**Background**

We supply prosthetics workshops, which fit our products to people who have lost a hand below the elbow. They ask for a complete battery-powered right hand on a forearm socket, controlled by the muscles of the stump. The wearer has a sound left hand. We expect to sell 200 a year, each socket shaped from a scan of its wearer's limb.

**Goals**

- Power, tripod and key grips, and a pointing index finger.
- Hold 1.2 kg at any fingertip and 2.6 kg at the thumb's pad.
- Close from open to a fist in 1.2 s or less.
- Keep its grip with the supply off.
- A finger knocked or pushed from behind gives way and comes back unharmed.
- Withstand 32 N opening a finger at its tip, 44 N sideways on a finger, 40 N opening the thumb, 500 N along the forearm on the knuckles, and a 152 N bag hung on the fingers.
- 500 full grips on a charge.

**Constraints**

- Adult medium size: at most 210 mm from wrist to middle fingertip, and 95 mm across the palm.
- At most 1,250 g with socket and battery.
- Fits the trade's 50 mm quick-disconnect wrist, with its four-pole, 10 A coaxial plug.
- Takes two standard skin electrodes, 27 x 18 x 10 mm, which give one signal to open and one to close.
- Supply 7.4 V, to suit the workshops' chargers.
- The reference wearer's stump ends 120 mm short of the wrist; the elbow is 70 mm wide.
- Use from -5 to +45 C. Everything that lies on the skin must suit lasting contact under ISO 10993.
- A workshop must be able to open the hand and replace worn parts.
- Cost, assembled: 4,500 euros at most.

## Design

**What the fingertip asks of the knuckle**

I start with the 32 N that opens a finger. The fingertip bends together with the knuckle, so the load works on more than its distance from the knuckle. In the open index finger it acts on about 74 mm, plus 41 mm at the middle joint times a coupling ratio of 1.7. That makes 143 mm, or 4.6 N m. Whatever closes the finger has to hold that standing still. Lifting 1.2 kg (11.8 N) at the pad needs 1.75 N m.

**Where the motors go**

One motor with a differential could close all the fingers, but could not leave the index finger pointing. Motors in the forearm would need pulls through a wrist that must come apart. So each digit gets its own drive inside the hand, and the 120 mm ahead of the stump takes the battery: two 50 x 34 x 10 mm lithium cells.

A self-locking screw holds the grip without a brake or current. With motor and screw in line, a finger drive would be 46 mm of housing plus 36 mm of motor and encoder. That is 82 mm, and only about 78 mm lies between the chassis' rear flange and the middle finger's mounting face. I therefore lay the 12 x 28 mm motor above its screw and join them with spur gears at the rear. The gear case is 14 mm wide, so four drives lie side by side in an 85 mm palm.

The gears also give the reduction. At 1.9 A the motor gives 9.1 mN m. Times 39/9, at 92% in the gears and 34% in an M3 x 0.5 screw, that is 154 N. Without the gears it would be about 39 N, a quarter of what the fingertip needs. At 6 V the screw draws the plunger at 23 mm/s, and the 22.5 mm stroke takes 1.0 s.

The pull acts on 12.4 mm at the open knuckle: 1.9 N m, less a little for the return spring. Over 148 mm that leaves 12.6 N at the index pad. When 32 N forces the finger open, the pull becomes 4,560 / 12.4 = 370 N, and this sizes everything from the pull link to the housing. A 4 x 9 x 4 mm thrust ball bearing takes it off the screw.

**A finger that folds when pushed**

A second motor for the middle joint has no room. A tendon would stretch and need setting. I use a crossed four-bar: one link from the fork above the knuckle to a crank below the middle joint. Its force reaches about 340 N under the 32 N load. The link is bowed by 1.8 mm to pass the return spring, so bending brings it to about 400 MPa, which asks for spring-hard 301 stainless.

For knocks, the bronze nut lies loose in a long pocket of the plunger and only pulls. A push on the finger's back slides the plunger 20.6 mm over the standing nut, good for about 80 degrees. A pin in curved slots and a link in two parts give the rest. The price is that only a spring opens the finger, so the fingers cannot push anything apart.

The slots' ends carry the 370 N: about 28 MPa under a 2 mm pin. Printed nylon would creep there, so the proximal members are cast in A356 aluminium and aged to T6. The fingertips are printed nylon halves on two 7075 crank plates, so that none of their loaded pins bears in plastic. The 44 N side load, 15 mm beyond the middle joint, is 2.4 N m at the middle finger's knuckle; bronze bushes 11.5 mm apart take it with 210 N each.

**The thumb**

The thumb must oppose the fingers for the tripod grip and lie beside the index finger for the key grip. A sixth drive would do that, but adds cost and mass for a move that the sound hand makes easily. The thumb therefore swings by hand through 68 degrees between two detents, against disc springs that give about 0.6 N m of friction. Closing is powered: a motor with a 16:1 gearhead lies inside the thumb and pushes 223 N on at least 11.5 mm. That is 2.6 N m, or about 27 N at the pad of the open thumb.

**Palm, wrist and socket**

Leaning on the fist puts 500 N into the knuckles. A 7075 chassis milled from plate runs from the wrist to three posts between the drives. Six M3 screws and two dowels hold a cast knuckle block on them. The little finger sits further back, so its post is 4 mm shorter, and that step must be gauged to 0.015 mm on both pieces for all three posts to bear.

No two sockets are alike, so the outer socket and inner cup are laser-sintered in PA12. The brim is printed in an elastic resin, because a hard edge would cut into the elbow. The cup is sealed with a skin-safe lacquer.

**How 200 a year shapes the pieces**

At this volume injection moulds would not pay, so the hard covers and fingertips are laser-sintered too. The drive is the same in all four fingers, which makes 800 housings a year: enough for a wax die, and cheaper than milling that shape from solid. The fingers share two proximal members. Rubber covers and pads are compression-moulded in simple tools; EPDM keeps the covers soft at -5 C. Gears are hobbed, and screws, bushes and pins turned. I buy motors, bearings, dowels, the wrist coupling, electrodes, cells, valve and charging port.

**Leads**

Running motor and encoder cores from five drives to one board would crowd the palm. Each drive has its own small board, and only supply, ground and data reach it. All five at their limits draw 4 x 1.9 + 1.1 = 8.7 A, inside the plug's 10 A. The thumb's lead crosses the swing joint on its axis, so swinging only twists it.

**Building and opening it**

Drives are built first and screwed to the knuckle block, which then goes on the chassis. Fingers, wrist plate, palm shell, main board and thumb follow. All the hand's leads are plugged in while the board lies open, before the back cover, palm cover and gaiter. The rubber is held by peelable adhesive, so a workshop can get back in.

**Check against the brief**

- Grips and pointing: met in layout. In the key grip I expect only about 0.7 mm between the thumb's screw heads and the index gear case; to be tested.
- Fingertip 1.2 kg and thumb 2.6 kg: to be tested. I expect 12.6 N against 11.8 N, and 27 N against 25.5 N, before friction in the pivots. Both rest on an assumed screw efficiency and on motor figures that must be confirmed with the supplier.
- Closing: met without load; the fingers take 1.0 s at 6 V, and the thumb 1.0 s at 7.4 V.
- Grip with the supply off: met; a screw at 34% efficiency does not run back.
- Giving way: met by geometry; repeated knocks to be tested.
- 32 N on a finger: to be tested. I estimate 138 MPa at the drive housing's saddle against 165 MPa for the cast alloy aged to T6. As cast it would yield, so the housings are aged like the proximal members, before their bores are machined.
- 44 N sideways and 40 N on the thumb: to be tested.
- 500 N: to be tested; I estimate up to 113 MPa in the knuckle block, also against 165 MPa.
- 152 N bag: to be tested. Even if one finger took it all 20 mm from the knuckle, the pull would be 250 N, below the 370 N case.
- 500 grips: to be tested. One second at 8.7 A is 2.4 mAh, so 2,200 mAh gives about 900 closings before opening and standby are counted.
- Size: met, about 185 mm long and 85 mm across the palm.
- Mass: estimated at 1,060 g; to be weighed.
- Wrist, electrodes and 7.4 V supply: met, with the 50 mm coupling and its four-pole, 10 A plug, two 27 x 18 x 10 mm electrodes, and 2 x 3.7 V in series. Stump: met; the cup ends inside at 118.2 + 1.8 = 120 mm from the wrist, where the stump ends. Elbow: to be tested. The collar is 74 mm wide inside, but narrower than 70 mm where it rounds off in front. The arm rounds off there too: a 70 mm elbow with a front of 35 mm radius lies within the collar's 8 mm flat and 33 mm corners, with (74 - 70) / 2 = 2 mm to spare at each side. On a blunter arm the collar has to give; fit and seal are to be tested on the limb.
- Temperature and skin contact: to be tested.
- Opening for service: met. The four finger drives' leads can be swapped by mistake, though they share one pin-out. The wrong finger would then move; this stays open until the plugs are marked or keyed.
- Cost: not costed. The common drive, shared finger pieces, hand-swung thumb and absence of injection moulds serve it.

The joints have no seals, so wet work needs a glove. Finger position comes from counting motor turns, and a lost count means finding the open stop again. That opens the hand and could drop a hot cup, so after a reset the controller leaves the fingers and thumb locked and looks for the stops only when the wearer signals to open. Backing a screw out of a full grip takes about 32% of full current (66% friction, less the 34% that the load gives back). The boards must therefore allow that search half of full current. That isn't in the model yet: the limit there is still a fifth, with which the hand would stay shut on what it holds, and it must be raised before release. Half is enough down to a screw efficiency of 25%, but the 34% is assumed, so letting go of a full grip is to be tested. At the open stop, half current presses a finger's nut on the guide pin with 77 N, which bends the pin to about 120 MPa.

design.py (build123d, millimetres) builds the pieces and their assembly, and ends with product, the parts list, where each made piece names the folder of its shop programs. Its other words: bodies: what moves as one, the first standing still; joins: how the copies of a body hold; joints: a tree, each at 0 in the pose drawn; stops: copies that meet at the end of a range; loops: pins that close a linkage; couples: gears, screws, belts and cables; followers: pushed along until they touch; springs: their two ends; cables: drawn only; order: each copy with the way it comes from, and how far; show: about six seconds of the product at work; stands: false if it is held, hung or bolted down; mounted: what a wall, door or bench holds; slings: cloth or cord fast to two bodies; bends: pressed aside as the other moves; carries: the load of its use; yearly: how many are made in a year; spec: the ratings, loads, sizes and flows of such a product; drives: what moves each axis; tools: tool points with their payload; tolerances: datums, sizes and fits that matter, by piece. Part 1 of 4:

FILE: design.py
"""Five-motor myoelectric right hand on a below-elbow socket."""
import math
from bisect import bisect
from functools import cache
from itertools import accumulate

from build123d import *


# The hand's frame: x along the wrist axis from the wrist plate, y toward the thumb, z toward the back of the hand.
ARM_RISE, WRIST_HEIGHT = 37, 204.4
# Rows of a sculpted body: x, y from, y to, z from, z to, fullness (above, below), height of the widest line.

# Fingers: knuckle pivot, fan, roll, proximal length, middle phalanx, flexion as it stands
LONG, SHORT = 40, 33
PHALANX = {"long": 29.5, "ring": 24.5, "little": 16.5}
FINGERS = {
    "index": ((95, 31.2, 13), 3, -3, SHORT, "long", 22),
    "middle": ((98, 10.8, 16), 0, 0, LONG, "long", 23.5),
    "ring": ((94, -8.8, 15), 0, 3, LONG, "ring", 37),
    "little": ((89, -29.8, 11), -5, 7, SHORT, "little", 33.5),
}
FINGER_RANGE, FOLDED, MIDDLE_REST = 90, 80, 8
FINGER_W, CHANNEL_W, FORK_W, HUB_W, EAR_R = 15, 9.6, 9, 9.2, 4
CHEEK_DIMPLE, CHEEK_DIMPLE_D, CHEEK_DIMPLE_DEEP = (6.2, -0.5), 2.6, 0.4
ROOF_FROM, ROOF_SHORT_OF, ROOF_REAR, ROOF_FRONT, ROOF_T = 10.5, 4.8, 7.3, 6.4, 1.9
SLOT_PAD_TOP, SLOT_PAD_END, SLOT_PAD_GAP, BUSH_D = -5.4, 21.5, 7.4, 5  # inside the cheeks
ANCHOR, CRANK, PULL_PIN = (4.8, 5.2), (5.3, -4.8), (12.3, -10)  # on the fork, the distal and the proximal member
FOLD_SLOT = [PULL_PIN, (15.9, -8.9), (19, -6.8)]
PIVOT_D, PIVOT_L, PIVOT_SCREW, PIN_D, SMALL_PIN_D, RUN = 3.5, 14, 2.5, 2, 1.5, 0.1
PIVOT_BORE, PIVOT_SEAT, PIN_SEAT, BEARING_PLAY, LEAD_IN = PIVOT_D + 0.04, PIVOT_D - 0.04, PIN_D + RUN, 0.02, 0.3  # a pivot pin runs in the bore; in plastic it is pressed into the seat
EAR_BUSH_L = (PIVOT_L - FORK_W) / 2 - 2 * RUN
PRESS, LIGHT_PRESS, K5 = 0.02, 0.01, 0.005  # interference of pins and bushes; of the smallest pins in steel; of a bearing's shaft
LINK_T, LINK_W, LINK_EYE, LINK_BOW, LINK_SLOT = 2, 2.4, 2.3, 1.8, 2.4
FORK = [(-17, -10.2, 10.2, -16, 9, 2.6, 1), (-7, -8.8, 8.8, -16, 9, 2.6, 1), (-1, -7.2, 7.2, -14, 9, 2.9, 1.5), (10.8, -6.2, 6.2, -12, 8.9, 3.2, 2.5)]
FORK_ROOT, FORK_SWEEP, BLOCK_FRONT, BLOCK_UNDER, SLOT_ROOT = 4.5, 9.6, 6.2, 9, -1.4
KNUCKLE_SCREW, KNUCKLE_WEB, BLOCK_WEB, LUG_WEB, DOWEL_END = 5.2, 2.7, 3.5, 1.8, 7.2
HUB_R, HUB_SLOT, CRANK_R, CRANK_SLOT, TIP_DROP, TIP_BEND = 5.8, 6.2, 3.2, 2.6, 1, 20
CRANK_T, CRANK_HUB_R, CRANK_TAIL, GLUE_GAP = 1.5, 5.2, (17.5, -3.3, 0.9), 0.15  # the tail's end, underside and top.
TIP = [(-5, -5.6, 5.6, -4.6, 4.6, 2.6, 0), (4, -6, 6, -5.5, 4.5, 2.6, 0), (12, -5.7, 5.7, -5.3, 4, 2.6, 0), (20.3, -5.2, 5.2, -4.4, 3.4, 2.6, 0)]
PAD_CUT = [(3.5, -9), (5.5, -1.8, 4), (23, -1.8), (23, -9)]
TIP_SCREWS, HUB_SCREW, SHELL_SCREW = [(2.5, 2), (16.5, 0.4)], (9.3, 3), 1.2
# Every return spring is wound up by 100 degrees in the open finger and 186 in the fist: 25 to 47 N mm, 750 to 1400 MPa. It holds the open finger against five times its weight.
SPRING_WIRE, SPRING_R, SPRING_COILS, SPRING_PITCH, SPRING_LEGS, ARBOR_D = 0.7, 3.7, 7, 0.72, (18, 5.5), 5.7
SPRING_PIN_BACK, SPRING_DIP, SPRING_RISE, SPRING_PRELOAD = 16.5, 11.5, 8, 100
PIN_RECESS, PIN_RECESS_FLOOR = (4.2, 6.3), 3.2  # cast round the spring pin: its mouth and its floor's place, and the floor's diameter

# Finger drive, in its own frame
DRIVE_AT, DRIVE_RISE = (-10.5, -13.6), 4
PLUNGER_D, TUBE_D, TUBE_FRONT, CASE_W = 7, 9, -3, 14
FLANGE_FRONT, FLANGE_T, SEAT_DEEP, COVER_PILOT_L = -43, 3.4, 2, 0.8
LUG_L, LUG_TOP, LUG_SCREW, LUG_DOWEL = 5.8, 14.6, 8.1, 12.4
SADDLE_W, SADDLE_TOP, SADDLE_X, NECK_R, LIP_NOTCH = 11, 7.2, (-26, -4.3), 1.5, (3.5, 5.2)
GUIDE_AT, GUIDE_FLAT, GUIDE_BOSS, OVERRUN = -15, 2, (3.8, 8.4), 0.3
PLUNGER_NOSE, PLUNGER_EDGE, PLUNGER_L, PLUNGER_BORE, PLUNGER_SLOT = 2.5, 1.3, 29.8, 3.6, 3
NUT_AT, NUT_L, NUT_W, NUT_FOOT, POCKET_W, POCKET_FRONT = 24.2, 4.2, 4.1, 2.7, 4.2, 2
SCREW_D, LEAD, RELIEF, SCREW_TIP, SEAT_D, COLLAR_D, COLLAR_T, WHEEL_FLAT = 3, 0.5, 1.5, -16.5, 4, 7, 0.8, 1.7
MODULE, PINION, IDLER, WHEEL, GEAR_W, BACKLASH = 0.3, (9, 0.3), (14, 0.2), (39, 0), 3, 0.02  # each gear: teeth and profile shift
CENTRES, WHEEL_ROOM, PINION_ROOM, IDLER_ROOM = 10.8, 12.7, 11.3, 5.4
PINION_W, IDLER_HUB, IDLER_PIN_L = 3.6, (3, 0.9, 0.2), 10  # the hub: diameter, and its length before and behind the teeth
MOTOR_D, MOTOR_L, ENCODER_D, ENCODER_L, MOTOR_PILOT, PILOT_L, MOTOR_PCD, MOTOR_SLOT = 12, 28, 10, 8, 4, 0.8, 9, 2.2
SHAFT_D, SHAFT_L, SHAFT_FLAT = 1.5, 7.5, 0.6
THRUST_D, THRUST_T, REAR_BEARING_D, REAR_BEARING_T = 9, 4, 7, 2  # F4-9M and the open 683
THRUST_PAD, END_FLOAT = (5, 0.5), 0.15
COVER_T, COVER_ROOM, COVER_SCREWS, COVER_SINK, INSULATOR_T = 9.6, 6.2, [(5.4, 5.6), (-5.4, 5.6)], 1.7, 0.5
FLANGE_REAR = FLANGE_FRONT - FLANGE_T
COLLAR_AT = FLANGE_REAR + SEAT_DEEP - THRUST_T
WHEEL_AT = COLLAR_AT - COLLAR_T
BEARING_AT = WHEEL_AT - GEAR_W - 0.3
SCREW_BUTT = BEARING_AT - REAR_BEARING_T - 0.15
THRUST_PAD_AT = SCREW_BUTT - END_FLOAT
IDLER_AT, IDLER_L, PINION_AT = FLANGE_REAR - RUN, COVER_ROOM - 2 * RUN, FLANGE_FRONT - SHAFT_L + PINION_W
PULL_HALF, PULL_H, CLEVIS_W, TONGUE_W, BARREL_W, FOLD_RELIEF = 7.5, 3.5, 4.7, 2, SLOT_PAD_GAP - 0.5, 3.3
DRIVE_BOARD, DRIVE_BOARD_HOLE, BOARD_PEG, BOARD_PEG_D, BUS_PLUG, MOTOR_PLUG = (13, 22, 0.8), -1.5, (-6.4, -4.8), 1.2, -7.6, 8.2

# Palm
PALM = [(3, -24.6, 24.6, -24.6, 24.6, (2, 2), 0), (8, -27, 27.5, -26, 25.4, (2.1, 2.1), 1), (18, -33, 35, -25.5, 25, (2.3, 2.6), 3), (30, -36, 39.4, -22.5, 25, (2.5, 3), 5),
        (45, -37.7, 41.6, -18.5, 25.4, (2.6, 3.2), 8), (60, -39, 43, -15, 25.8, (2.7, 3.4), 10), (72, -40, 44, -12.6, 26.2, (2.7, 3.4), 11), (78, -40.3, 44.3, -10, 26.4, (2.7, 3.4), 11), (85, -40.4, 44.4, -4, 26.6, (2.7, 3.4), 11)]
KNUCKLES = [(76, -40, 44, -8, 26.4, (2.7, 4), 11), (84, -39.6, 43.6, -8, 26, (2.7, 4), 11), (95, -37.5, 41.5, -8, 24.6, (2.7, 4), 11)]
PALM_WALL, BACK_SUNK, BACK_WALL, SEAM_GAP = 1.6, 0.7, 1.6, 0.2
CUFF_END, SIDE_SEAM = 16.5, [(16.5, 7.6), (90, 15)]
FRONT_SEAM = [(78, -50), (78, -33), (81, -20), (83, -5), (83, 18), (80.5, 50)]
PALM_FRONT, PALM_NOTCH, CUFF_NOTCH = 79.5, (73.5, -19, 2), (5.6, 7.5)
CREASE, CREASE_R, CREASE_DEEP = ((63, 164.5), (81, 160)), 2, 0.6  # place along the hand and angle round it, at each end
SKIRT, SKIRT_DEEP, SKIRT_T, CATCHES, CATCH_BELOW, CATCH_W, CATCH_HIGH = (44, 72), 5.5, 1.4, [(46.5, 56.5), (59.5, 69.5)], 3.1, 1.2, 1
RIB_FIRST, RIB_PITCH, RIB_COUNT, RIB_LEAN, RIB_R, RIB_HIGH = 29, 5.8, 6, 11, 2.2, 1.1
BUTTON_AT, BUTTON_D, BUTTON_FLOOR = (57, 3), 22, 24.2
SHELL_WALL, SHELL_X, SHELL_RIBS, SHELL_SCREWS, SHELL_WEB = 1.8, (7.3, 76), (-17.4, 2.1, 19.4), [(52.5, -11), (52.5, 13), (62.5, 2.1)], 1.6  # the palm's hard shell.
HEEL_POST, SHELL_STRUT, CASE_GAP = (17.5, 20), (19.5, 21.8, -6), 0.5  # the strut on the thumb's side: where it leaves the wall, where it meets the chassis, and its underside.
BOARD_Z, BOARD_T, BOARD_SCREWS = 18.4, 1.2, [(22.5, 2.1), (22.5, 11.5), (51, 1.8), (68.5, 2.1)]
BOARD = [(19.5, -1, 1), (29, -1, 1), (29, -16, 2), (72, -16, 2), (72, 20, 2), (29, 20, 2), (29, 16.5, 1), (19.5, 16.5, 1)]
# Plugs on the main board: place, and the way that the cable leaves
PLUGS = {"wrist": (33.8, -1.4, 180), "ring": (42.9, -12.6, 270), "little": (51.8, -12.6, 270), "thumb": (60.7, -12.6, 270), "sensor": (68.4, -12.6, 270),
         "middle": (34.8, 16.6, 90), "index": (43.7, 16.6, 90), "button": (68.8, -6.2, 90)}
# Where the back cover comes down over the outer plugs it is relieved inside: from and to along the hand and across it, and the wall that is left.
PLUG_RELIEFS, RELIEF_WALL = [(28.5, 44, -16, -6), (29.5, 44, 13.5, 20.5)], 1

# Chassis
CHASSIS_REAR, CHASSIS_FLANGE, CHASSIS_W, CHASSIS_TOP, CHASSIS_UNDER = 3, 9, 30, 13, -12.8
WEB, RIB_X, RIB_END, FLOOR_Y, SIDE_RIB_T = (-0.2, 3.2, 4.4), (19, 24.6), 16, (-12, 17.2), 3.2
# Three posts between the drives carry the knuckle block: y and end face of each. A push of 500 N on an outer knuckle goes into the nearest post
POSTS, POST_W, POST_L, POST_FROM, POST_TOP = [(-18.2, 78.5), (1.6, 82.5), (20.2, 82.5)], 5.6, 10, 72.5, 21.7
POST_SCREWS, POST_SINK, POST_DOWEL, DOWEL_OUT, PAD_PROUD = [11.2, 19], 5.8, 15.1, 2.5, 0.5
FLOOR_STEPS, UNDER_STEPS = [(9, -10.5), (44, -8.2), (48, -6)], [(48, -11.4), (57, -9.4), (68, -8), (74, 7)]
WRIST_SQUARE, WRIST_DOWEL, LEAD_SLOT, COVER_TONGUE, COVER_SLIDE = 17, 11.5, (-1.5, 5), [(10.7, 1.5), (14.7, 1.5)], 1.5
LUGS, LUG_Y, KEEL_Y, KEEL_Z = [(8, 12.7), (34, 38)], 15.5, (-3, 4.8), -22
LUG_EDGE = 6  # from the swing axis to the front lug's edges: the friction washer bears all round
STOP_SCREW, STOP_BOSS, DETENT_AT, SENSOR_AT = (15.2, -25), (15, 17.5, 17.8, 20.4), 22, 28.5

# Thumb: its own frame has x along it from the base pivot and z toward its outer side
SWING_AT, SWING_LEAN, SWING_RANGE, SWING_PIN, BRACKET_W = (11, -18), 14, 68, 4, 9
SWING_HEAD, SWING_END, SWING_THREAD, WASHER_T, DISCS_T = 6, 46, 6.5, 0.8, 1.7
DETENT_D, DETENT_L, DETENT_BALL, DIMPLE_D = 6, 14, 3.5, 2.8
THUMB_BASE, THUMB_OUT, THUMB_RANGE = (23, 9.2), 27, (-13, 27)
THUMB_AXIS, THUMB_JOINT, THUMB_TIP_BEND, THUMB_TIP_CLOSED = 12, (75, 13), 32, 48
THUMB_ANCHOR, THUMB_PUSH, THUMB_CRANK = (0, 6), (1.7, 12.2), (4, -9.4)
THUMB = [(9, -9.5, 9.5, 2.5, 21.5, 2.5, 12), (22, -11.5, 11.5, 1, 23.8, 2.5, 12), (32, -11.5, 11.5, 1, 23.8, 2.5, 12), (42, -11.3, 11.3, 1.4, 24, 2.5, 12),
         (53, -9.6, 9.6, 2.2, 20.8, 2.4, 12), (65, -8.1, 8.1, 3, 19.2, 2.6, 12), (73, -7.6, 7.6, 3.5, 18, 3.4, 12), (80, -7.5, 7.5, 4, 17.6, 4, 12)]
THUMB_TIP = [(-0.5, -7, 7, -12.6, 3, 2.6, -4), (8, -8, 8, -13.3, 2.8, 2.5, -4), (16, -7.9, 7.9, -12.5, 2.4, 2.4, -3.8), (22, -7.1, 7.1, -10.7, 1.8, 2.3, -3.6),
             (26, -5.3, 5.3, -8.3, 0.6, 2.2, -3.4), (28.2, -3, 3, -5.9, -1, 2.1, -3.3), (29, -0.8, 0.8, -4, -2.6, 2, -3.3)]
THUMB_PAD_CUT = [(7.5, -16), (9.5, -6.4, 4), (22.5, -3, 3), (25, 4), (32, 4), (32, -16)]  # the rubber goes round the nose, on which the fingers close in the tripod grip
VENT_FIRST, VENT_PITCH, VENT_COUNT, VENT_W, VENT_FOOT, VENT_DEEP, THUMB_BAND = 35.4, 4.4, 5, 2.6, 15, 1.5, 32.4
THUMB_LINK_T, THUMB_SLOT, TIP_RECESS_D = 3, 3.4, 5
THUMB_MOTOR_AT, THUMB_UNIT, THUMB_SHAFT_D, NOSE_D, NOSE_THREAD, NOSE_L = 29, (13, 24, 5), 3, 10, 2.2, 3  # the unit: gearhead, motor and encoder.
SLEEVE, SLEEVE_D, NOSE_TAP, NOSE_CORE, THUMB_FLOAT, THRUST_BUSH_T = (7.7, THUMB_MOTOR_AT - 0.3), 13, 2.9, 3.1, 0.03, 0.8
YOKE_END, YOKE_TOP, YOKE_PLAY, THUMB_SHELL_SCREWS, SHELL_SEAT = 24.5, 12, 0.4, [(12.5, 7.6), (18.5, 7.6)], 8.6  # the play lies between cast faces
THUMB_SHELL_SCREW = (2, 4)  # a button head, which passes the index drive's gear case in the key grip
THUMB_SEAT = THUMB_MOTOR_AT - NOSE_L
THUMB_COLLAR = THUMB_SEAT - THRUST_T - COLLAR_T
THUMB_NUT_L, THUMB_TONGUE, THUMB_NUT_SLOT, THUMB_SCREW_TIP, TANG = 15.7, 4.8, PIN_D + 0.02, 8.7, (1.5, 2.5)
RUN_OUT_AT, RUN_OUT_D, THUMB_NUT_DRILL = 4.3, 3.4, 12.6  # the cross hole in which the nut's tap runs out, and the tap drill's depth
THUMB_BOARD_AT, CONTACT_AT, THUMB_CABLE_WAY, VENT_FLOOR = (31, 18.5), 18, (4.4, 18), 22.4
# The room over the thumb's board: from and to along the board, half width, and ceiling. It leaves 0.7 or more over every part
THUMB_BOARD_ROOM = [(-13.5, 13.5, 4.4, 21.6), (-9, 1.5, 5.9, 21.5), (0, 7, 5.9, 21), (-11, 0, 4.8, 22.1), (6, 11, 3.8, 21.9)]
THUMB_LINK = [THUMB_ANCHOR, (3, 5.4), (9, 2.2), (66, 2.2)]
BRACKET = [(33, 0), (33, 4.5, 2), (28.3, 7, 3), (21.1, 22.8, 2.8), (17.8, 24.9), (14.4, 29.4, 1), (9.8, 25.8, 1), (13.2, 18, 6), (13.2, 0)]
# Gaiter, from the cuff to the palm: inner point, outer point (along the wrist axis, out from the swing axis), half width, bulge to the thumb's side, pleat
GAITER = [((50.3, 21.8), (37.6, 45.7), 13.3, 0, 0), ((50.2, 20.7), (36.4, 46), 14, 0, 0), ((47.2, 18.4), (32.8, 44.4), 14.2, 0, 0), ((46.2, 18), (31.6, 43), 13.8, 0, 1),
          ((45.2, 17.2), (26, 40.6), 14.2, 0, 1), ((44.7, 16.4), (19, 37.6), 14.6, 0, 0), ((44.5, 15.6), (11.5, 34), 15, 0.5, 1), ((44.6, 14.8), (6, 28.5), 15.4, 1.4, 0),
          ((45, 14), (3, 22), 15.8, 2.8, 1), ((45.6, 13), (2.6, 18), 16.4, 4, 1), ((47, 11.6), (2.4, 15), 17, 5.2, 1), ((50, 8), (0.8, 12.5), 18.6, 6.5, 0),
          ((52.5, 3.5), (0.8, 9), 19.6, 8.2, 0), ((53, -2), (2.4, 3), 20, 9.5, 0), ((53, -8), (5, -6), 20, 8.5, 0), ((50, -14), (9, -14), 20, 3, 0)]
GAITER_WALL, PLEAT, CUFF_GRIP = 2, 0.9, 0.7

# Wrist
PLATE_D, PLATE_RIM, PLATE_T, COLLAR_END, PLATE_COLLAR, PLATE_RECESS, PLATE_GROOVE = 50, 1.6, 3, 7, 44.6, 41, 43.4
SPIGOT_D, SPIGOT_L, INSERT_D, WRIST_GAP, RING_D, RING_L, RING_WEB, COAX_D = 35, 22, 42, 6, 47.6, 24, 2.5, 12
SNAP_AT, SNAP_T, SNAP_GROOVE, COAX_FLANGE, COAX_PCD = 20.9, 1.5, 43.8, (24, 2), 17.5

# Socket
# Behind the elbow's crease the top line sweeps up and is trimmed off, so that the rim stands wide of the upper arm
SOCKET = [(-345, -47, 47, -33.4, 122, (2.6, 2.2), 34), (-302, -46.3, 46.3, -33.6, 116, (2.6, 2.2), 24), (-280, -46, 46, -33.8, 94, (2.5, 2.2), 19), (-266, -45.8, 45.8, -34.1, 73, (2.4, 2.2), 17),
          (-250, -45.5, 45.5, -34.5, 64.8, 2.2, 15), (-200, -45, 45, -38, 60.3, 2.2, 11), (-150, -44, 44, -39.5, 57.5, 2.2, 9),
          (-115, -41, 41, -38, 51.5, 2.15, 7), (-80, -36.5, 36.5, -36, 41, 2.1, 2), (-50, -32, 32, -33.2, 32.6, 2, 0), (-25, -28.3, 28.3, -28.6, 28.3, 2, 0), (-WRIST_GAP, -26, 26, -26, 26, 2, 0)]
LINER = [(-348, -40.5, 40.5, 16, 83, 2.2, 46), (-331, -42.4, 42.4, 6, 80, 2.2, 38), (-318, -42.6, 42.6, -11.5, 77.5, 2.2, 31), (-304, -42.5, 42.5, -26.5, 74.6, 2.2, 25), (-291, -42.2, 42.2, -32.5, 71.7, 2.2, 21), (-279, -41.7, 41.7, -28.6, 68.8, 2.2, 19),
         (-255, -39.5, 39.5, -23.5, 61.5, 2.2, 16), (-215, -34, 34, -21.5, 54.5, 2.2, 15), (-118, -31, 31, -13, 50.5, 2.2, 19)]
SOCKET_WALL, LINER_WALL, BRIM_WALL, SOCKET_EDGE = 2.2, 1.8, 3, 0.8
BRIM_SEAM, BRIM_LAP = [(-246, 95), (-281, -45)], 8
SOCKET_TRIM = [(-220, 135), (-256, 63.5, 10), (-301, 65, 30), (-322, 56, 20), (-332, 36, 20), (-329, 20, 8), (-308, 14, 20), (-287, -6, 30), (-280, -45)]
LIP_FRONT, LIP_W, LIP_R, LIP_FOOT = -261.5, 80, 36, 36  # the collar is 74 wide inside, for an elbow of 70
LINER_TRIM = [(-250, 95), (-258, 68), (-266, 78, 8), (-283, 80, 25), (-304, 72, 30), (-324, 64, 25), (-342, 45, 20), (-343, 22, 8), (-321, 11, 4), (-336, -1), (-336, -45)]
SOCKET_SCREWS = [(x, z, side) for side in (-1, 1) for x, z in ((-145, 46), (-193, 37.5), (-217, 49), (-266, -27))]
INSERT_HOLE = 7.2  # from the outer skin; it leaves an airtight floor of 2 mm or more
VALVE_AT, VALVE_D = -137, 26
VALVE_STEM, VALVE_THREAD, VALVE_SEAT, VALVE_END, PORT_AT, PORT_D = 14, 12, -4, -8.5, (-50, 2), 14
ELECTRODE, ELECTRODE_AT, SEAL_T, SEAL_Y = (27, 10, 18), (-212, 12), 1.5, (-2.5, 2)
CELL, CELL_AT, POCKET_FROM, FOAM = (50, 10, 34), (-88, 14, 4), -10, 0.8
# The socket's plugs: width, thickness and length; how deep they go in
POWER_PLUG, SIGNAL_PLUG, PLUG_DEEP, PLUG_KEY, POLE_PITCH = (7, 3.4, 7), (4, 2, 6), 3.5, 0.8, 3
CELL_PLUG_Z, ELECTRODE_PLUG_Y, COAX_POWER, COAX_SIGNALS = -10, 3.3, (-1.9, 0), [(1.3, -2.2), (1.3, 2.2)]
WEB_FRONT, FUSE = -WRIST_GAP - RING_L + RING_WEB, (2.8, 7.1)
PLUG_REAR = WEB_FRONT - 8


# ---- Sculpted bodies and outlines

def section(x, y0, y1, z0, z1, n, mid):
    """The outline across x: y0 to y1 wide at height mid, z0 to z1 high. n: 2 is an ellipse, 6 nearly square."""
    y, half, edges = (y0 + y1) / 2, (y1 - y0) / 2, []
    for high, power in zip((z1 - mid, z0 - mid), n if isinstance(n, tuple) else (n, n)):
        turns = [k * math.pi / 400 for k in range(401)]
        rise = [abs(math.sin(t)) ** (2 / power) if 0 < k < 400 else 0 for k, t in enumerate(turns)]
        fine = [Vector(x, y + half * math.copysign(abs(math.cos(t)) ** (2 / power), math.cos(t)), mid + high * r) for t, r in zip(turns, rise)]
        run = [0, *accumulate((b - a).length for a, b in zip(fine, fine[1:]))]
        spots = [(bisect(run, s := run[-1] * k / 12) - 1, s) for k in range(1, 12)]
        points = [fine[0], *(fine[i] + (fine[i + 1] - fine[i]) * ((s - run[i]) / (run[i + 1] - run[i])) for i, s in spots), fine[-1]]
        ways = [Vector(0, 0, way * high).normalized() * (run[-1] / 12) for way in (1, -1)]
        edges.append(Edge.make_spline(points, ways, parameters=list(range(13)), scale=False))
    return Wire(edges)


def rounded(row, depth, how):
    """Rows that close an end over depth: a "dome", or a barrel about "y"."""
    x, y0, y1, z0, z1, n, mid = row
    y, out = (y0 + y1) / 2, []
    for f in (0.12, 0.2, 0.3, 0.4, 0.5, 0.6, 0.7, 0.8, 0.87, 0.93, 0.97, 0.99, 1):
        fy = f if how == "dome" else 1
        out.append((x + depth * (1 - math.sqrt(1 - f * f)), y + (y0 - y) * fy, y + (y1 - y) * fy, mid + (z0 - mid) * f, mid + (z1 - mid) * f, n, mid))
    return out


def even(rows, count=24):
    """Rows at even steps, on curves that pass through the given ones and never overshoot them."""
    flat = [(*r[:5], *(r[5] if isinstance(r[5], tuple) else (r[5], r[5])), r[6]) for r in rows]
    steps = [math.hypot(b[0] - a[0], max(abs(v - u) for u, v in zip(a[1:5], b[1:5]))) for a, b in zip(flat, flat[1:])]
    rates = [[(v - u) / h for u, v in zip(a, b)] for a, b, h in zip(flat, flat[1:], steps)]
    slopes = [rates[0], *([2 * p * q / (p + q) if p * q > 0 else 0 for p, q in zip(a, b)] for a, b in zip(rates, rates[1:])), rates[-1]]
    out = []
    for i in range(count):
        s, k = i * sum(steps) / (count - 1), 0
        while k < len(steps) - 1 and s > steps[k]:
            s, k = s - steps[k], k + 1
        t, h = s / steps[k], steps[k]
        r = [(1 + 2 * t) * (1 - t) ** 2 * a + t * (1 - t) ** 2 * h * p + t * t * (3 - 2 * t) * b + t * t * (t - 1) * h * q for a, b, p, q in zip(flat[k], flat[k + 1], slopes[k], slopes[k + 1])]
        out.append((*r[:5], (r[5], r[6]), r[7]))
    return out


def body(rows, wall=0.0, start=None, end=None, count=24):
    """A smooth solid along x through rows; with wall, the room inside it. start, end: (depth, "dome" or "y") closes that end."""
    if wall:
        near = [(rows[max(k - 1, 0)], rows[min(k + 1, len(rows) - 1)]) for k in range(len(rows))]
        rows = [(r[0], *(r[i] + wall * math.hypot(1, (b[i] - a[i]) / (b[0] - a[0])) * (1 if i % 2 else -1) for i in range(1, 5)), *r[5:]) for r, (a, b) in zip(rows, near)]
    for way, how in ((1, start), (-1, end)):
        first, rest = (rows[0], rows[1:]) if way > 0 else (rows[-1], rows[-2::-1])
        first = (first[0] + way * (wall if how else -bool(wall)), *first[1:])
        rows = ((rounded(first, way * max(how[0] - wall, 1), how[1]) if how else [first]) + rest)[::way]
    return Solid.make_loft([section(*r) for r in even(rows, count)])


def surface(rows, x, angle, sunk=0.0):
    """The point of a sculpted body at x, at an angle from +y toward +z about its middle, sunk below its skin."""
    fine = even(rows, 200)
    _, y0, y1, z0, z1, n, mid = min(fine, key=lambda r: abs(r[0] - x))
    c, s = math.cos(math.radians(angle)), math.sin(math.radians(angle))
    half, high, power = (y1 - y0) / 2 - sunk, (z1 - mid if s > 0 else mid - z0) - sunk, n[s <= 0]
    reach = (abs(c / half) ** power + abs(s / high) ** power) ** (-1 / power)
    return Vector(x, (y0 + y1) / 2 + reach * c, mid + reach * s)


def outline(*corners):
    """A flat outline through corners (u, v) or (u, v, radius)."""
    area = sum(a[0] * b[1] - b[0] * a[1] for a, b in zip(corners, corners[1:] + corners[:1]))
    with BuildSketch() as sketch:
        Polygon(*[c[:2] for c in corners[::1 if area > 0 else -1]], align=None)
        for u, v, *radius in corners:
            if radius:
                fillet(sketch.vertices().sort_by_distance((u, v, 0))[0], radius[0])
    return sketch.sketch


def strap(points, width):
    """A band of even width along points."""
    with BuildSketch() as sketch:
        for a, b in zip(points, points[1:]):
            with Locations(Pos((a[0] + b[0]) / 2, (a[1] + b[1]) / 2)):
                SlotCenterToCenter(math.dist(a, b), width, rotation=-heading(a, b))
    return sketch.sketch


def prism(sketch, plane, start, end):
    """A sketch on a plane, drawn out between two heights along the plane's normal."""
    return Solid.extrude((plane.offset(start) * sketch).face(), plane.z_dir * (end - start))


def across(sketch, y0, y1):
    """A side outline (x, z), drawn out from y0 to y1."""
    return prism(sketch, Plane.XZ, -y1, -y0)


def block(x0, x1, y0, y1, z0, z1):
    return Solid.make_box(x1 - x0, y1 - y0, z1 - z0, Plane((x0, y0, z0)))


def rod(d, at, way, length):
    return Solid.make_cylinder(d / 2, length, Plane(at, z_dir=way))


def cross_hole(d, x, z, y0=-20, y1=20):
    return rod(d, (x, y0, z), (0, 1, 0), y1 - y0)


def long_hole(d, x0, x1, y=0, z=0):
    return rod(d, (min(x0, x1), y, z), (1, 0, 0), abs(x1 - x0))


def drilled(d, at, way, depth, thread=0, thread_depth=0):
    """A blind hole with its drill point, and the thread at its mouth."""
    mouth = [(0, 0), (thread / 2, 0), (thread / 2, thread_depth), (d / 2, thread_depth)] if thread else [(0, 0), (d / 2, 0)]
    shape = Plane.XZ * outline(*mouth, (d / 2, depth), (0, depth + 0.3 * d))
    return Plane(at, z_dir=way) * Solid.revolve(shape.face(), 360, Axis.Z)


def lead_in(d, at, way, edge=LEAD_IN):
    """The countersink at a bore's mouth."""
    return Solid.make_cone(d / 2 + edge, d / 2 - RUN, edge + RUN, Plane(at, z_dir=way))


def pin_hole(d, x, z, mouth, edge=LEAD_IN):
    """A reamed cross hole whose pin enters at y = mouth."""
    return [cross_hole(d, x, z), lead_in(d, (x, mouth, z), (0, -1, 0), edge)]


def turned(*corners):
    """A solid of revolution about z, through corners (diameter, z)."""
    return Solid.revolve((Plane.XZ * outline(*[(d / 2, z, *r) for d, z, *r in corners])).face(), 360, Axis.Z)


def swung(point, angle):
    """A point (x, z) after a flexion about the origin."""
    c, s = math.cos(math.radians(angle)), math.sin(math.radians(angle))
    return point[0] * c + point[1] * s, point[1] * c - point[0] * s


def at(point, flexion=0, y=0):
    return Pos(point[0], y, point[1]) * Rot(0, flexion, 0)


def heading(a, b):
    return math.degrees(math.atan2(a[1] - b[1], b[0] - a[0]))


def spot(place, x=0, y=0, z=0):
    return (place * Pos(x, y, z)).position


def way(place, x=0, y=0, z=0):
    return spot(place, x, y, z) - place.position


# ---- Where the links stand

def link_length(length):
    crank = swung(CRANK, MIDDLE_REST)
    return math.dist(ANCHOR, (length + crank[0], crank[1]))


def middle_angle(length, flexion):
    """The middle joint's angle that the crossed four-bar gives."""
    anchor, radius = swung(ANCHOR, -flexion), math.hypot(*CRANK)
    span = math.dist(anchor, (length, 0))
    corner = math.degrees(math.acos((span ** 2 + radius ** 2 - link_length(length) ** 2) / (2 * span * radius)))
    return heading((length, 0), anchor) % 360 - corner - heading((0, 0), CRANK)


def plunger_at(flexion):
    """The plunger's pin and the pull pin, in the drive's frame."""
    pin = swung(PULL_PIN, flexion)
    pin = swung((pin[0] - DRIVE_AT[0], pin[1] - DRIVE_AT[1]), DRIVE_RISE)
    return (pin[0] - math.sqrt((2 * PULL_HALF) ** 2 - pin[1] ** 2), 0), pin


class Finger:
    """The frames of one finger and its drive, in the frame given for the hand."""

    def __init__(self, name, hand=Location()):
        pivot, fan, roll, self.length, self.kind, self.flexion = FINGERS[name]
        self.name, self.number, self.bend = name, list(FINGERS).index(name) + 1, middle_angle(self.length, self.flexion)
        self.knuckle = hand * Pos(*pivot) * Rot(0, 0, fan) * Rot(roll, 0, 0)
        self.proximal = self.knuckle * Rot(0, self.flexion, 0)
        self.distal = self.proximal * at((self.length, 0), self.bend)
        self.tip = self.distal * at((PHALANX[self.kind], -TIP_DROP), TIP_BEND)
        crank = swung(CRANK, self.bend)
        self.link = self.knuckle * at(ANCHOR, heading(ANCHOR, swung((self.length + crank[0], crank[1]), self.flexion)))
        self.drive = self.knuckle * at(DRIVE_AT, -DRIVE_RISE)
        self.motor = self.drive * Pos(FLANGE_FRONT, 0, CENTRES)
        plunger, pin = plunger_at(self.flexion)
        self.plunger = self.drive * at(plunger)
        self.pull = self.drive * at(plunger, heading(plunger, pin))


FORE, AFT = Rot(0, 90, 0) * Rot(0, 0, 180), Rot(0, -90, 0)  # a piece's z along +x or -x, its x upward
SWING = Pos(0, *SWING_AT) * Rot(180 + SWING_LEAN, 0, 0)  # z points out from the swing axis
THUMB_PLACE = SWING * at(THUMB_BASE, -THUMB_OUT)
THUMB_TIP_PLACE = at(THUMB_JOINT, THUMB_TIP_BEND)
THUMB_TIP_PIN = tuple(a + b for a, b in zip(THUMB_JOINT, swung(THUMB_CRANK, THUMB_TIP_BEND)))


# ---- Fingers

def cheek_outline(length):
    with BuildSketch() as cheek:
        add(outline((0, EAR_R), (ROOF_FROM - 0.5, EAR_R, 2), (ROOF_FROM + 2, 12), (length - ROOF_SHORT_OF, 12), (length - ROOF_SHORT_OF, EAR_R, 1.5), (length, EAR_R), (length, -EAR_R),
                    (length - 6, -EAR_R, 10), (17.5, -12.3, 8), (PULL_PIN[0] - 3, -13, 3), (PULL_PIN[0] - 3, -EAR_R, 3), (0, -EAR_R)))
        with Locations((0, 0), (length, 0)):
            Circle(EAR_R)
    return cheek.sketch


def arch(length, width, below, radius):
    """The proximal member's section, drawn along its falling roof."""
    fall = (ROOF_REAR - ROOF_FRONT) / (length - ROOF_SHORT_OF - ROOF_FROM)
    top = ROOF_REAR - below + fall * (ROOF_FROM + 6)
    end = Plane.YZ.offset(-6) * outline((-width / 2, -20), (width / 2, -20), (width / 2, top, radius), (-width / 2, top, radius))
    return Solid.extrude(end.face(), Vector(1, 0, -fall) * (length + 12))


def spring_pin(length):
    """Where the return spring's long leg bears under its pin."""
    x, z = swung((-SPRING_PIN_BACK, SPRING_R + (SPRING_WIRE + PIN_D) / 2), -SPRING_DIP)
    return length + x, z


def channel(length):
    """The room between the cheeks, round the fork and round the distal member's hub. A pad on each cheek thickens it round the pull pin's slot."""
    inner, outer = SLOT_PAD_GAP / 2, CHANNEL_W / 2
    with BuildPart() as room:
        add([arch(length, CHANNEL_W, ROOF_T, 2.8), cross_hole(2 * HUB_R + 0.8, length, 0, -outer, outer), block(-6, ROOF_FROM, -outer, outer, 0, ROOF_REAR - ROOF_T)])
        for side in (1, -1):
            pad = outline((side * inner, -21), (side * inner, SLOT_PAD_TOP - 0.8), (side * outer, SLOT_PAD_TOP + 0.3), (side * outer, -21))
            add(prism(pad, Plane.YZ, -7, SLOT_PAD_END), mode=Mode.SUBTRACT)
    return room.part


def fold_slot():
    """The slot in which the pull pin rides when the finger is pushed over."""
    with BuildSketch() as sketch:
        SlotArc(Edge.make_three_point_arc(*FOLD_SLOT), PIN_D + RUN)
    return sketch.sketch


def proximal_casting(length):
    """Of aluminium, aged to T6: the finger's whole pull bears on the end of its slots."""
    with BuildPart() as part:
        add(across(cheek_outline(length), -FINGER_W / 2, FINGER_W / 2))
        add(arch(length, FINGER_W, 0, 5), mode=Mode.INTERSECT)
        add(channel(length), mode=Mode.SUBTRACT)
        add([cross_hole(5, x, 0, *span) for x in (0, length) for span in ((PIVOT_L / 2 - RUN, 9), (-9, RUN - PIVOT_L / 2))], mode=Mode.SUBTRACT)
        (mouth, floor), skin = PIN_RECESS, FINGER_W / 2  # the recess is dished, which leaves a blunt lip toward the roof
        add(at(spring_pin(length)) * Rot(90, 0, 0) * turned((0, floor), (PIN_RECESS_FLOOR, floor), (mouth, skin), (mouth, 9), (0, 9)), mode=Mode.SUBTRACT)
        floor = FINGER_W / 2 - CHEEK_DIMPLE_DEEP
        add([cross_hole(CHEEK_DIMPLE_D, *CHEEK_DIMPLE, *span) for span in ((floor, 9), (-9, -floor))], mode=Mode.SUBTRACT)
    return part.part


def proximal(length):
    with BuildPart() as part:
        add(proximal_casting(length))
        add([across(fold_slot(), -9, 9), cross_hole(BUSH_D, 0, 0), *pin_hole(PIVOT_D - PRESS, length, 0, PIVOT_L / 2 - RUN), cross_hole(PIN_D - PRESS, *spring_pin(length), -9, 0)], mode=Mode.SUBTRACT)
    return part.part


def ear_bush_contour():
    return [*chamfered(BUSH_D + PRESS, EAR_BUSH_L)[:2], (BUSH_D + PRESS, EAR_BUSH_L)]


def make_ear_bush():
    """Runs on the knuckle's pivot pin, and stands proud of the cheek to bear on the fork's side."""
    return lathe_piece(ear_bush_contour(), bore(PIVOT_BORE, EAR_BUSH_L))


def make_long_proximal():
    return proximal(LONG)


def make_short_proximal():
    return proximal(SHORT)


@cache
def tip_skin():
    return body(TIP, start=(4, "dome"), end=(5, "dome"))


def pad_key(play):
    return block(8 - play, 14 + play, -1 - play, 1 + play, -2.5, -0.6 + play)


def spring_spread(name):
    """The angle between the return spring's legs, as that finger stands."""
    return SPRING_DIP + Finger("middle" if name in ("index", "middle") else "ring").bend + SPRING_RISE


def spring_half(name):
    """Half the return spring's length."""
    return (SPRING_COILS + spring_spread(name) / 360) * SPRING_PITCH / 2


def crank_outline():
    end, low, high = CRANK_TAIL
    with BuildSketch() as sketch:
        Circle(EAR_R + 0.3)
        with Locations(CRANK):
            Circle(CRANK_R)
        make_hull()
        Circle(CRANK_HUB_R)
        add(outline((0, low), (end, low, 1), (end, high, 1), (0, high)))
        fillet([sketch.vertices().sort_by_distance((*corner, 0))[0] for corner in ((CRANK_HUB_R, high), (CRANK[0] + CRANK_R, low))], 1.5)
    return sketch.sketch


def make_crank_plate():
    """Two of them carry the fingertip's moment from the crank pin to the middle pivot; their tails are bonded into the distal member's halves."""
    with BuildPart() as part:
        with BuildSketch():
            add(crank_outline())
            Circle(BUSH_D / 2, mode=Mode.SUBTRACT)
            with Locations(CRANK):
                Circle((PIN_D - PRESS) / 2, mode=Mode.SUBTRACT)
        extrude(amount=CRANK_T)
    return part.part


def hub_bush_contour():
    d, end = BUSH_D + PRESS, HUB_W
    return [(d - 0.4, 0), (d, 0.2), (d, CRANK_T), (ARBOR_D, CRANK_T), (ARBOR_D, end - CRANK_T), (d, end - CRANK_T), (d, end - 0.2), (d - 0.4, end)]


def make_hub_bush():
    """Runs on the middle pivot, spaces the crank plates, and is the return spring's arbor."""
    return lathe_piece(hub_bush_contour(), bore(PIVOT_BORE, HUB_W))


@cache
def distal(kind):
    """Both halves of a distal member as one solid."""
    phalanx, inner = PHALANX[kind], HUB_SLOT / 2
    tip = at((phalanx, -TIP_DROP), TIP_BEND)
    rows = [(-HUB_R, -6.5, 6.5, -HUB_R, HUB_R, 2.8, 0), (phalanx / 3, -6.6, 6.6, -5.6, 6, 2.7, 0), (phalanx * 2 / 3, -6.5, 6.5, -6, 5.8, 2.6, 0), (phalanx + 5.5, -6.4, 6.4, -5.6, 5.6, 2.5, 0)]
    folded = middle_angle(SHORT, FINGER_RANGE) + 2
    with BuildSketch() as relief:  # room for the proximal member's cheeks, up to the closed fist
        Circle(EAR_R + 0.5)
        add(outline((0, -4.5), (3, 3), (3, 9), (-9, 9), (-9, -20), swung((-20, -17), -folded), swung((-6, -4.5), -folded), swung((0, -4.5), -folded)))
    with BuildSketch() as pocket:  # a crank plate slides in from behind
        add(crank_outline())
        offset(amount=GLUE_GAP)
        add(outline((-9, 9), (3, 9), (3, 0), (CRANK[0] + CRANK_R + GLUE_GAP, CRANK[1]), (CRANK[0] + CRANK_R + GLUE_GAP, -12), (-9, -12)))
    with BuildPart() as part:
        add(body(rows, start=(HUB_R, "y"), end=(6, "dome")))
        add(tip * tip_skin())
        add([across(relief.sketch, HUB_W / 2, 9), across(relief.sketch, -9, -HUB_W / 2)], mode=Mode.SUBTRACT)
        add(tip * across(outline(*PAD_CUT), -9, 9), mode=Mode.SUBTRACT)
        add(tip * pad_key(0.1), mode=Mode.SUBTRACT)
        ceiling = SPRING_R + SPRING_WIRE / 2  # the spring's short leg bears here
        add(at((0, 0), SPRING_RISE) * across(outline((-9, 9), (-2, 9), (-2, ceiling + 0.6), (0, ceiling + 0.4), (3, ceiling + 0.4), (3, ceiling), (6.3, ceiling), (6.3, -4), (-9, -4)), -inner, inner), mode=Mode.SUBTRACT)
        add(block(-9, CRANK[0] + 3.6, -inner, inner, -12, -1), mode=Mode.SUBTRACT)
        boss = strap([CRANK, (CRANK[0] + 5, CRANK[1] + 2.4)], 2 * LINK_EYE)  # keeps the link in the middle of the crank pin
        add([across(boss, CRANK_SLOT / 2, inner), across(boss, -inner, -CRANK_SLOT / 2)])
        add([across(pocket.sketch, inner, HUB_W / 2 + GLUE_GAP), across(pocket.sketch, -HUB_W / 2 - GLUE_GAP, -inner), cross_hole(PIN_D + 0.3, *CRANK, -HUB_W / 2, HUB_W / 2)], mode=Mode.SUBTRACT)
        if kind != "little":  # cored out ahead of the plates
            add(across(outline((CRANK_TAIL[0] + 1.5, -3.6, 1), (phalanx - 1, -3.6, 1), (phalanx - 1, 3.4, 1), (CRANK_TAIL[0] + 1.5, 3.4, 1)), -3.6, 3.6), mode=Mode.SUBTRACT)
        for x, _, z in distal_screws(kind):
            add([cross_hole(2.5, x, z, -9, -2), cross_hole(SHELL_SCREW + 0.2, x, z, -3, 0), cross_hole(0.9, x, z, -1, 3.5)], mode=Mode.SUBTRACT)
    return part.part


def distal_screws(kind):
    tip = at((PHALANX[kind], -TIP_DROP), TIP_BEND)
    return [Vector(HUB_SCREW[0], 0, HUB_SCREW[1]), *(spot(tip, x, 0, z) for x, z in TIP_SCREWS)]


def half(whole, keep):
    with BuildPart() as part:
        add(whole)
        split(bisect_by=Plane.XZ, keep=keep)
    return part.part


def make_long_distal_shell():
    return half(distal("long"), Keep.TOP)


def make_long_distal_base():
    return half(distal("long"), Keep.BOTTOM)


def make_ring_distal_shell():
    return half(distal("ring"), Keep.TOP)


def make_ring_distal_base():
    return half(distal("ring"), Keep.BOTTOM)


def make_little_distal_shell():
    return half(distal("little"), Keep.TOP)


def make_little_distal_base():
    return half(distal("little"), Keep.BOTTOM)


def make_finger_pad():
    with BuildPart() as part:
        add(tip_skin())
        add(across(outline(*PAD_CUT), -9, 9), mode=Mode.INTERSECT)
        add(pad_key(0))
    return part.part


# ---- Knuckle block and covers

def behind_seam(gap=0.0):
    """All that lies behind the seam between the covers and the knuckle block."""
    return prism(outline((-10, -50), *[(x - gap, y) for x, y in FRONT_SEAM], (-10, 50)), Plane.XY, -40, 40)


def lanes():
    """From where to where across the palm each finger has the knuckle block to itself."""
    middles = [FINGERS[name][0][1] for name in FINGERS]
    edges = [60, *((a + b) / 2 for a, b in zip(middles, middles[1:])), -60]
    return {name: (low, high) for name, high, low in zip(FINGERS, edges, edges[1:])}


@cache
def fork_skin():
    return body(FORK, end=(8, "dome")) & block(-30, 30, -20, 20, -BLOCK_UNDER, 20)


@cache
def knuckle_casting():
    """A fork is a piece of its own, so that a drill reaches its holes"""
    cheeks = outline((-BLOCK_FRONT, -BLOCK_UNDER - 0.5), (15, -BLOCK_UNDER - 0.5), (15, EAR_R + 0.5), (-FORK_ROOT, EAR_R + 0.5, EAR_R + 0.4), (-FORK_ROOT, 1.8 - BLOCK_UNDER))
    chin = outline((0, -12), (0, -FORK_SWEEP), (FORK_SWEEP + 0.4, -FORK_SWEEP, FORK_SWEEP - 0.1), (FORK_SWEEP + 0.4, 0), (14, 5), (14, -12))  # the proximal member's roof sweeps round it, and its lugs stop flat under the block
    with BuildPart() as part:
        add(fork_skin())
        split(bisect_by=Plane.YZ.offset(-BLOCK_FRONT))
        add([across(cheeks, FORK_W / 2, 12), across(cheeks, -12, -FORK_W / 2), across(chin, -6, 6)], mode=Mode.SUBTRACT)
    return part.part


def make_knuckle():
    with BuildPart() as part:
        add(knuckle_casting())
        add(block(SLOT_ROOT, 12, -LINK_SLOT / 2, LINK_SLOT / 2, -20, 12), mode=Mode.SUBTRACT)
        add([*pin_hole(PIVOT_D - PRESS, 0, 0, FORK_W / 2), cross_hole(PIN_D - PRESS, *ANCHOR)], mode=Mode.SUBTRACT)
        add(drilled(2.05, (-BLOCK_FRONT, 0, KNUCKLE_SCREW), (1, 0, 0), 7.8, 2.5, 6.8), mode=Mode.SUBTRACT)
        add(at(DRIVE_AT, -DRIVE_RISE) * drilled(PIN_D + 0.02, (0, 0, LUG_DOWEL), (1, 0, 0), DOWEL_END + 0.6), mode=Mode.SUBTRACT)
    return part.part

@cache
def block_casting(stock=0.0):
    """stock: what stands on the posts' pads for the mill."""
    fingers, (left, left_end) = [Finger(name) for name in FINGERS], POSTS[0]
    under = [tuple(spot(f.knuckle, -8, y, 0.1 - BLOCK_UNDER))[1:] for f in fingers for y in (8.5, -8.5)]
    with BuildPart() as part:
        add(body(KNUCKLES))
        add([f.knuckle * fork_skin() for f in fingers])
        for f in fingers:
            add((f.knuckle * block(-BLOCK_FRONT, 30, -40, 40, -40, 40)) & block(60, 130, *lanes()[f.name], -40, 40), mode=Mode.SUBTRACT)
        add(behind_seam(), mode=Mode.SUBTRACT)
        # under the back cover, a backing thickens the step to the little finger, and each post has a pad
        add(prism(outline((left - 8, 0), (left + 4.5, 0), (left + 4.5, POST_TOP + 0.5, 1), (left - 3, POST_TOP + 0.5, 4), (left - 8, POST_TOP - 0.7, 1)), Plane.YZ, left_end + PAD_PROUD, 82.4))
        add([block(end - stock, end + 1, y - POST_W / 2, y + POST_W / 2, 0, POST_TOP - 0.3) for y, end in POSTS])
        add(prism(outline((50, under[0][1]), *under, (-50, under[-1][1]), (-50, -30), (50, -30)), Plane.YZ, 60, 130), mode=Mode.SUBTRACT)
        add(knuckle_pockets(), mode=Mode.SUBTRACT)
        for name in ("ring", "little"):  # these lugs stand behind the block's back, and bear on pads
            add(lug_seat(Finger(name), TUBE_D / 2, TUBE_D / 2 + 0.4, LUG_TOP, 0, 3))
    return part.part


def lug_seat(f, half, low, high, start, end):
    """A patch at a drive's lug, between two stations along the drive; its sides follow the die's pull."""
    corners = [tuple(spot(f.drive, 0, y, z))[1:] for y, z in ((-half, low), (half, low), (half, high), (-half, high))]
    return prism(outline(*corners), Plane.YZ, 70, 95) & (f.drive * block(start, end, -20, 20, -20, 30))


def knuckle_pockets():
    """A pocket for each drive's lug and one for the back cover's tongue"""
    return [cover_lip(0.2), *(lug_seat(Finger(name), 5.1, 0, LUG_TOP + 0.5, -20, 0) for name in FINGERS)]


def cover_lip(play):
    """The tongue by which the back cover hooks under the knuckle block"""
    return block(81, 84.3 + play, -4.5 - play, 6.5 + play, 22 - play, 23.4 + play)


def make_knuckle_block():
    """Of aluminium, aged to T6: the outer knuckles overhang their posts."""
    with BuildPart() as part:
        add(block_casting())
        for f in map(Finger, FINGERS):
            add([f.knuckle * long_hole(2.7, -12, 0, 0, KNUCKLE_SCREW), f.knuckle * long_hole(4.7, -20, -BLOCK_FRONT - KNUCKLE_WEB, 0, KNUCKLE_SCREW)], mode=Mode.SUBTRACT)
            add([f.drive * long_hole(2.7, -2, 5, 0, LUG_SCREW), f.drive * long_hole(4.7, LUG_WEB, 9, 0, LUG_SCREW)], mode=Mode.SUBTRACT)
            add(f.drive * long_hole(PIN_D + 0.02, -2, 9, 0, LUG_DOWEL), mode=Mode.SUBTRACT)
        for y, end in POSTS:
            for z in POST_SCREWS:
                add([long_hole(3.2, end - 1, 90, y, z), long_hole(POST_SINK, end + BLOCK_WEB, 100, y, z)], mode=Mode.SUBTRACT)
        for y, end in POSTS[::2]:
            add([drilled(PIN_D + 0.02, (end, y, POST_DOWEL), (1, 0, 0), DOWEL_OUT + 0.6), lead_in(PIN_D + 0.02, (end, y, POST_DOWEL), (1, 0, 0))], mode=Mode.SUBTRACT)
    return part.part


def back_window(gap=0.0):
    (x0, z0), (x1, z1) = SIDE_SEAM
    return across(outline((x0 + gap, 40), (x0 + gap, z0 + gap, 4), (x1, z1 + gap), (x1, 40)), -50, 50)


def along_seam(x0, x1, below, above):
    """A band across the palm that follows the seam between its two covers."""
    (xa, za), (xb, zb) = SIDE_SEAM
    seam = lambda x: za + (zb - za) * (x - xa) / (xb - xa)
    return across(outline((x0, seam(x0) - below), (x1, seam(x1) - below), (x1, seam(x1) + above), (x0, seam(x0) + above)), -50, 50)


def catches(play):
    return [along_seam(x0 - play, x1 + play, CATCH_BELOW + CATCH_W / 2 + play, CATCH_W / 2 + play - CATCH_BELOW) for x0, x1 in CATCHES]


def make_back_cover():
    skin = body(PALM, BACK_SUNK)
    with BuildPart() as part:
        add(skin)
        add(body(PALM, BACK_SUNK + BACK_WALL).moved(Pos(0.01, 0, 0)), mode=Mode.SUBTRACT)
        add([body(PALM, BACK_SUNK + RELIEF_WALL) & block(*relief, BOARD_Z, 30) for relief in PLUG_RELIEFS], mode=Mode.SUBTRACT)
        add(back_window(SEAM_GAP), mode=Mode.INTERSECT)
        add(behind_seam(SEAM_GAP), mode=Mode.INTERSECT)
        # a crease runs back from beside the little finger's knuckle, and fades
        start, end = (surface(PALM, *place, BACK_SUNK + deep - CREASE_R) for place, deep in zip(CREASE, (-0.2, CREASE_DEEP)))
        add(rod(2 * CREASE_R, start, end - start, (end - start).length), mode=Mode.SUBTRACT)
        add([cover_lip(0), block(79, 82, -4.5, 6.5, 22, 24.6)])
        # a skirt on each side backs the palm cover's edge, and has slots for its catches
        add((along_seam(*SKIRT, SKIRT_DEEP, 2.5) & body(PALM, PALM_WALL + SEAM_GAP)) - body(PALM, PALM_WALL + SEAM_GAP + SKIRT_T))
        add(catches(0.25), mode=Mode.SUBTRACT)
        for name in ("index", "little"):  # reliefs for the corners of the outer drive boards
            add(board_place(Finger(name)) * prism(outline(*drive_board_outline(0.4)), Plane.XY, -0.4, DRIVE_BOARD[2] + 0.4), mode=Mode.SUBTRACT)
        # tongue screwed to the chassis, under the palm cover's cuff
        add([block(COLLAR_END + COVER_SLIDE + SEAM_GAP, CUFF_END + 1.8, -8, 8, CHASSIS_TOP, CHASSIS_TOP + 1.6), block(CUFF_END + SEAM_GAP + RUN, CUFF_END + 1.8, -8, 8, CHASSIS_TOP, 23.4)])
        add([rod(2.3, (x, y, 10), (0, 0, 1), 6) for x, y in COVER_TONGUE], mode=Mode.SUBTRACT)
        add(rod(BUTTON_D + 2, (*BUTTON_AT, BUTTON_FLOOR - 1.3), (0, 0, 1), 1.2))
        add(rod(BUTTON_D + 0.4, (*BUTTON_AT, BUTTON_FLOOR), (0, 0, 1), 5), mode=Mode.SUBTRACT)
        add(block(BUTTON_AT[0] - 9, BUTTON_AT[0] - 7, BUTTON_AT[1] - 2.5, BUTTON_AT[1] + 2.5, 20, 26), mode=Mode.SUBTRACT)  # for the button's tail
    return part.part


def palm_rib(k):
    """A rib runs from the little finger's side under the palm; the first two end at the thumb."""
    first, last = 182, (252 if k < 2 else 345)
    angles = [first + (last - first) * i / 14 for i in range(15)]
    path = Edge.make_spline([surface(PALM, RIB_FIRST + k * RIB_PITCH + RIB_LEAN * math.sin(math.radians(min(a - first, 90))) ** 1.3, a, RIB_R - RIB_HIGH) for a in angles])
    end = RIB_R / path.length
    stations = [(0, 0.35), (end / 2, 0.8), (end * 1.3, 0.98), *((end * 2.5 + (1 - end * 5) * i / 12, 1) for i in range(13)), (1 - end * 1.3, 0.98), (1 - end / 2, 0.8), (1, 0.35)]
    return Solid.make_loft([Wire.make_circle(RIB_R * f, Plane(path @ t, x_dir=(path % t).cross(Vector(1, 0, 0)), z_dir=path % t)) for t, f in stations])


@cache
def palm_skin():
    with BuildPart() as part:
        add(body(PALM))
        for k in range(RIB_COUNT):
            add(palm_rib(k) - gaiter_skin())  # the gaiter's rim lies on a smooth land
    return part.part


@cache
def palm_openings():
    """What is open in the palm cover: the back, the front, the notches at the little finger and on top of the cuff, and the thumb's way."""
    x, y, z = PALM_NOTCH
    (x0, y0), (x1, y1) = FRONT_SEAM[:2]
    front = prism(outline((x0 - SEAM_GAP, y0), (x1 - SEAM_GAP, y1), (PALM_FRONT, -22), (PALM_FRONT, 50), (95, 50), (95, y0)), Plane.XY, -40, 40)
    notch = prism(outline((x, y - 4, 3), (PALM_FRONT + 2, y + 2), (95, y), (95, -50), (x, -50)), Plane.XY, -30, z)
    thumb = SWING * prism(outline((6.5, -14, 6), (19, -26, 10), (43.5, -26.5, 7), (49.5, -12, 14), (49.5, 15.5, 12), (6.5, 15.5, 9)), Plane.XY, -3.5, 30)
    keel = SWING * prism(outline((6.5, -12, 2), (49.5, -10, 2), (49.5, 15.5, 12), (6.5, 15.5, 9)), Plane.XY, -10, 0)
    cuff = prism(outline((0, -CUFF_NOTCH[1]), (CUFF_NOTCH[0], -CUFF_NOTCH[1], 1.5), (*CUFF_NOTCH, 1.5), (0, CUFF_NOTCH[1])), Plane.XY, 15, 30)
    return [back_window(), front, notch, cuff, thumb, keel]


@cache
def palm_room():
    with BuildPart() as part:
        add(body(PALM, PALM_WALL))
        add(long_hole(60, 0, 5), mode=Mode.SUBTRACT)
        add(long_hole(PLATE_GROOVE, -1, 6))  # leaves the bead that snaps into the wrist plate's groove
        for catch in catches(0):
            add(catch - body(PALM, PALM_WALL + CATCH_HIGH), mode=Mode.SUBTRACT)
    return part.part
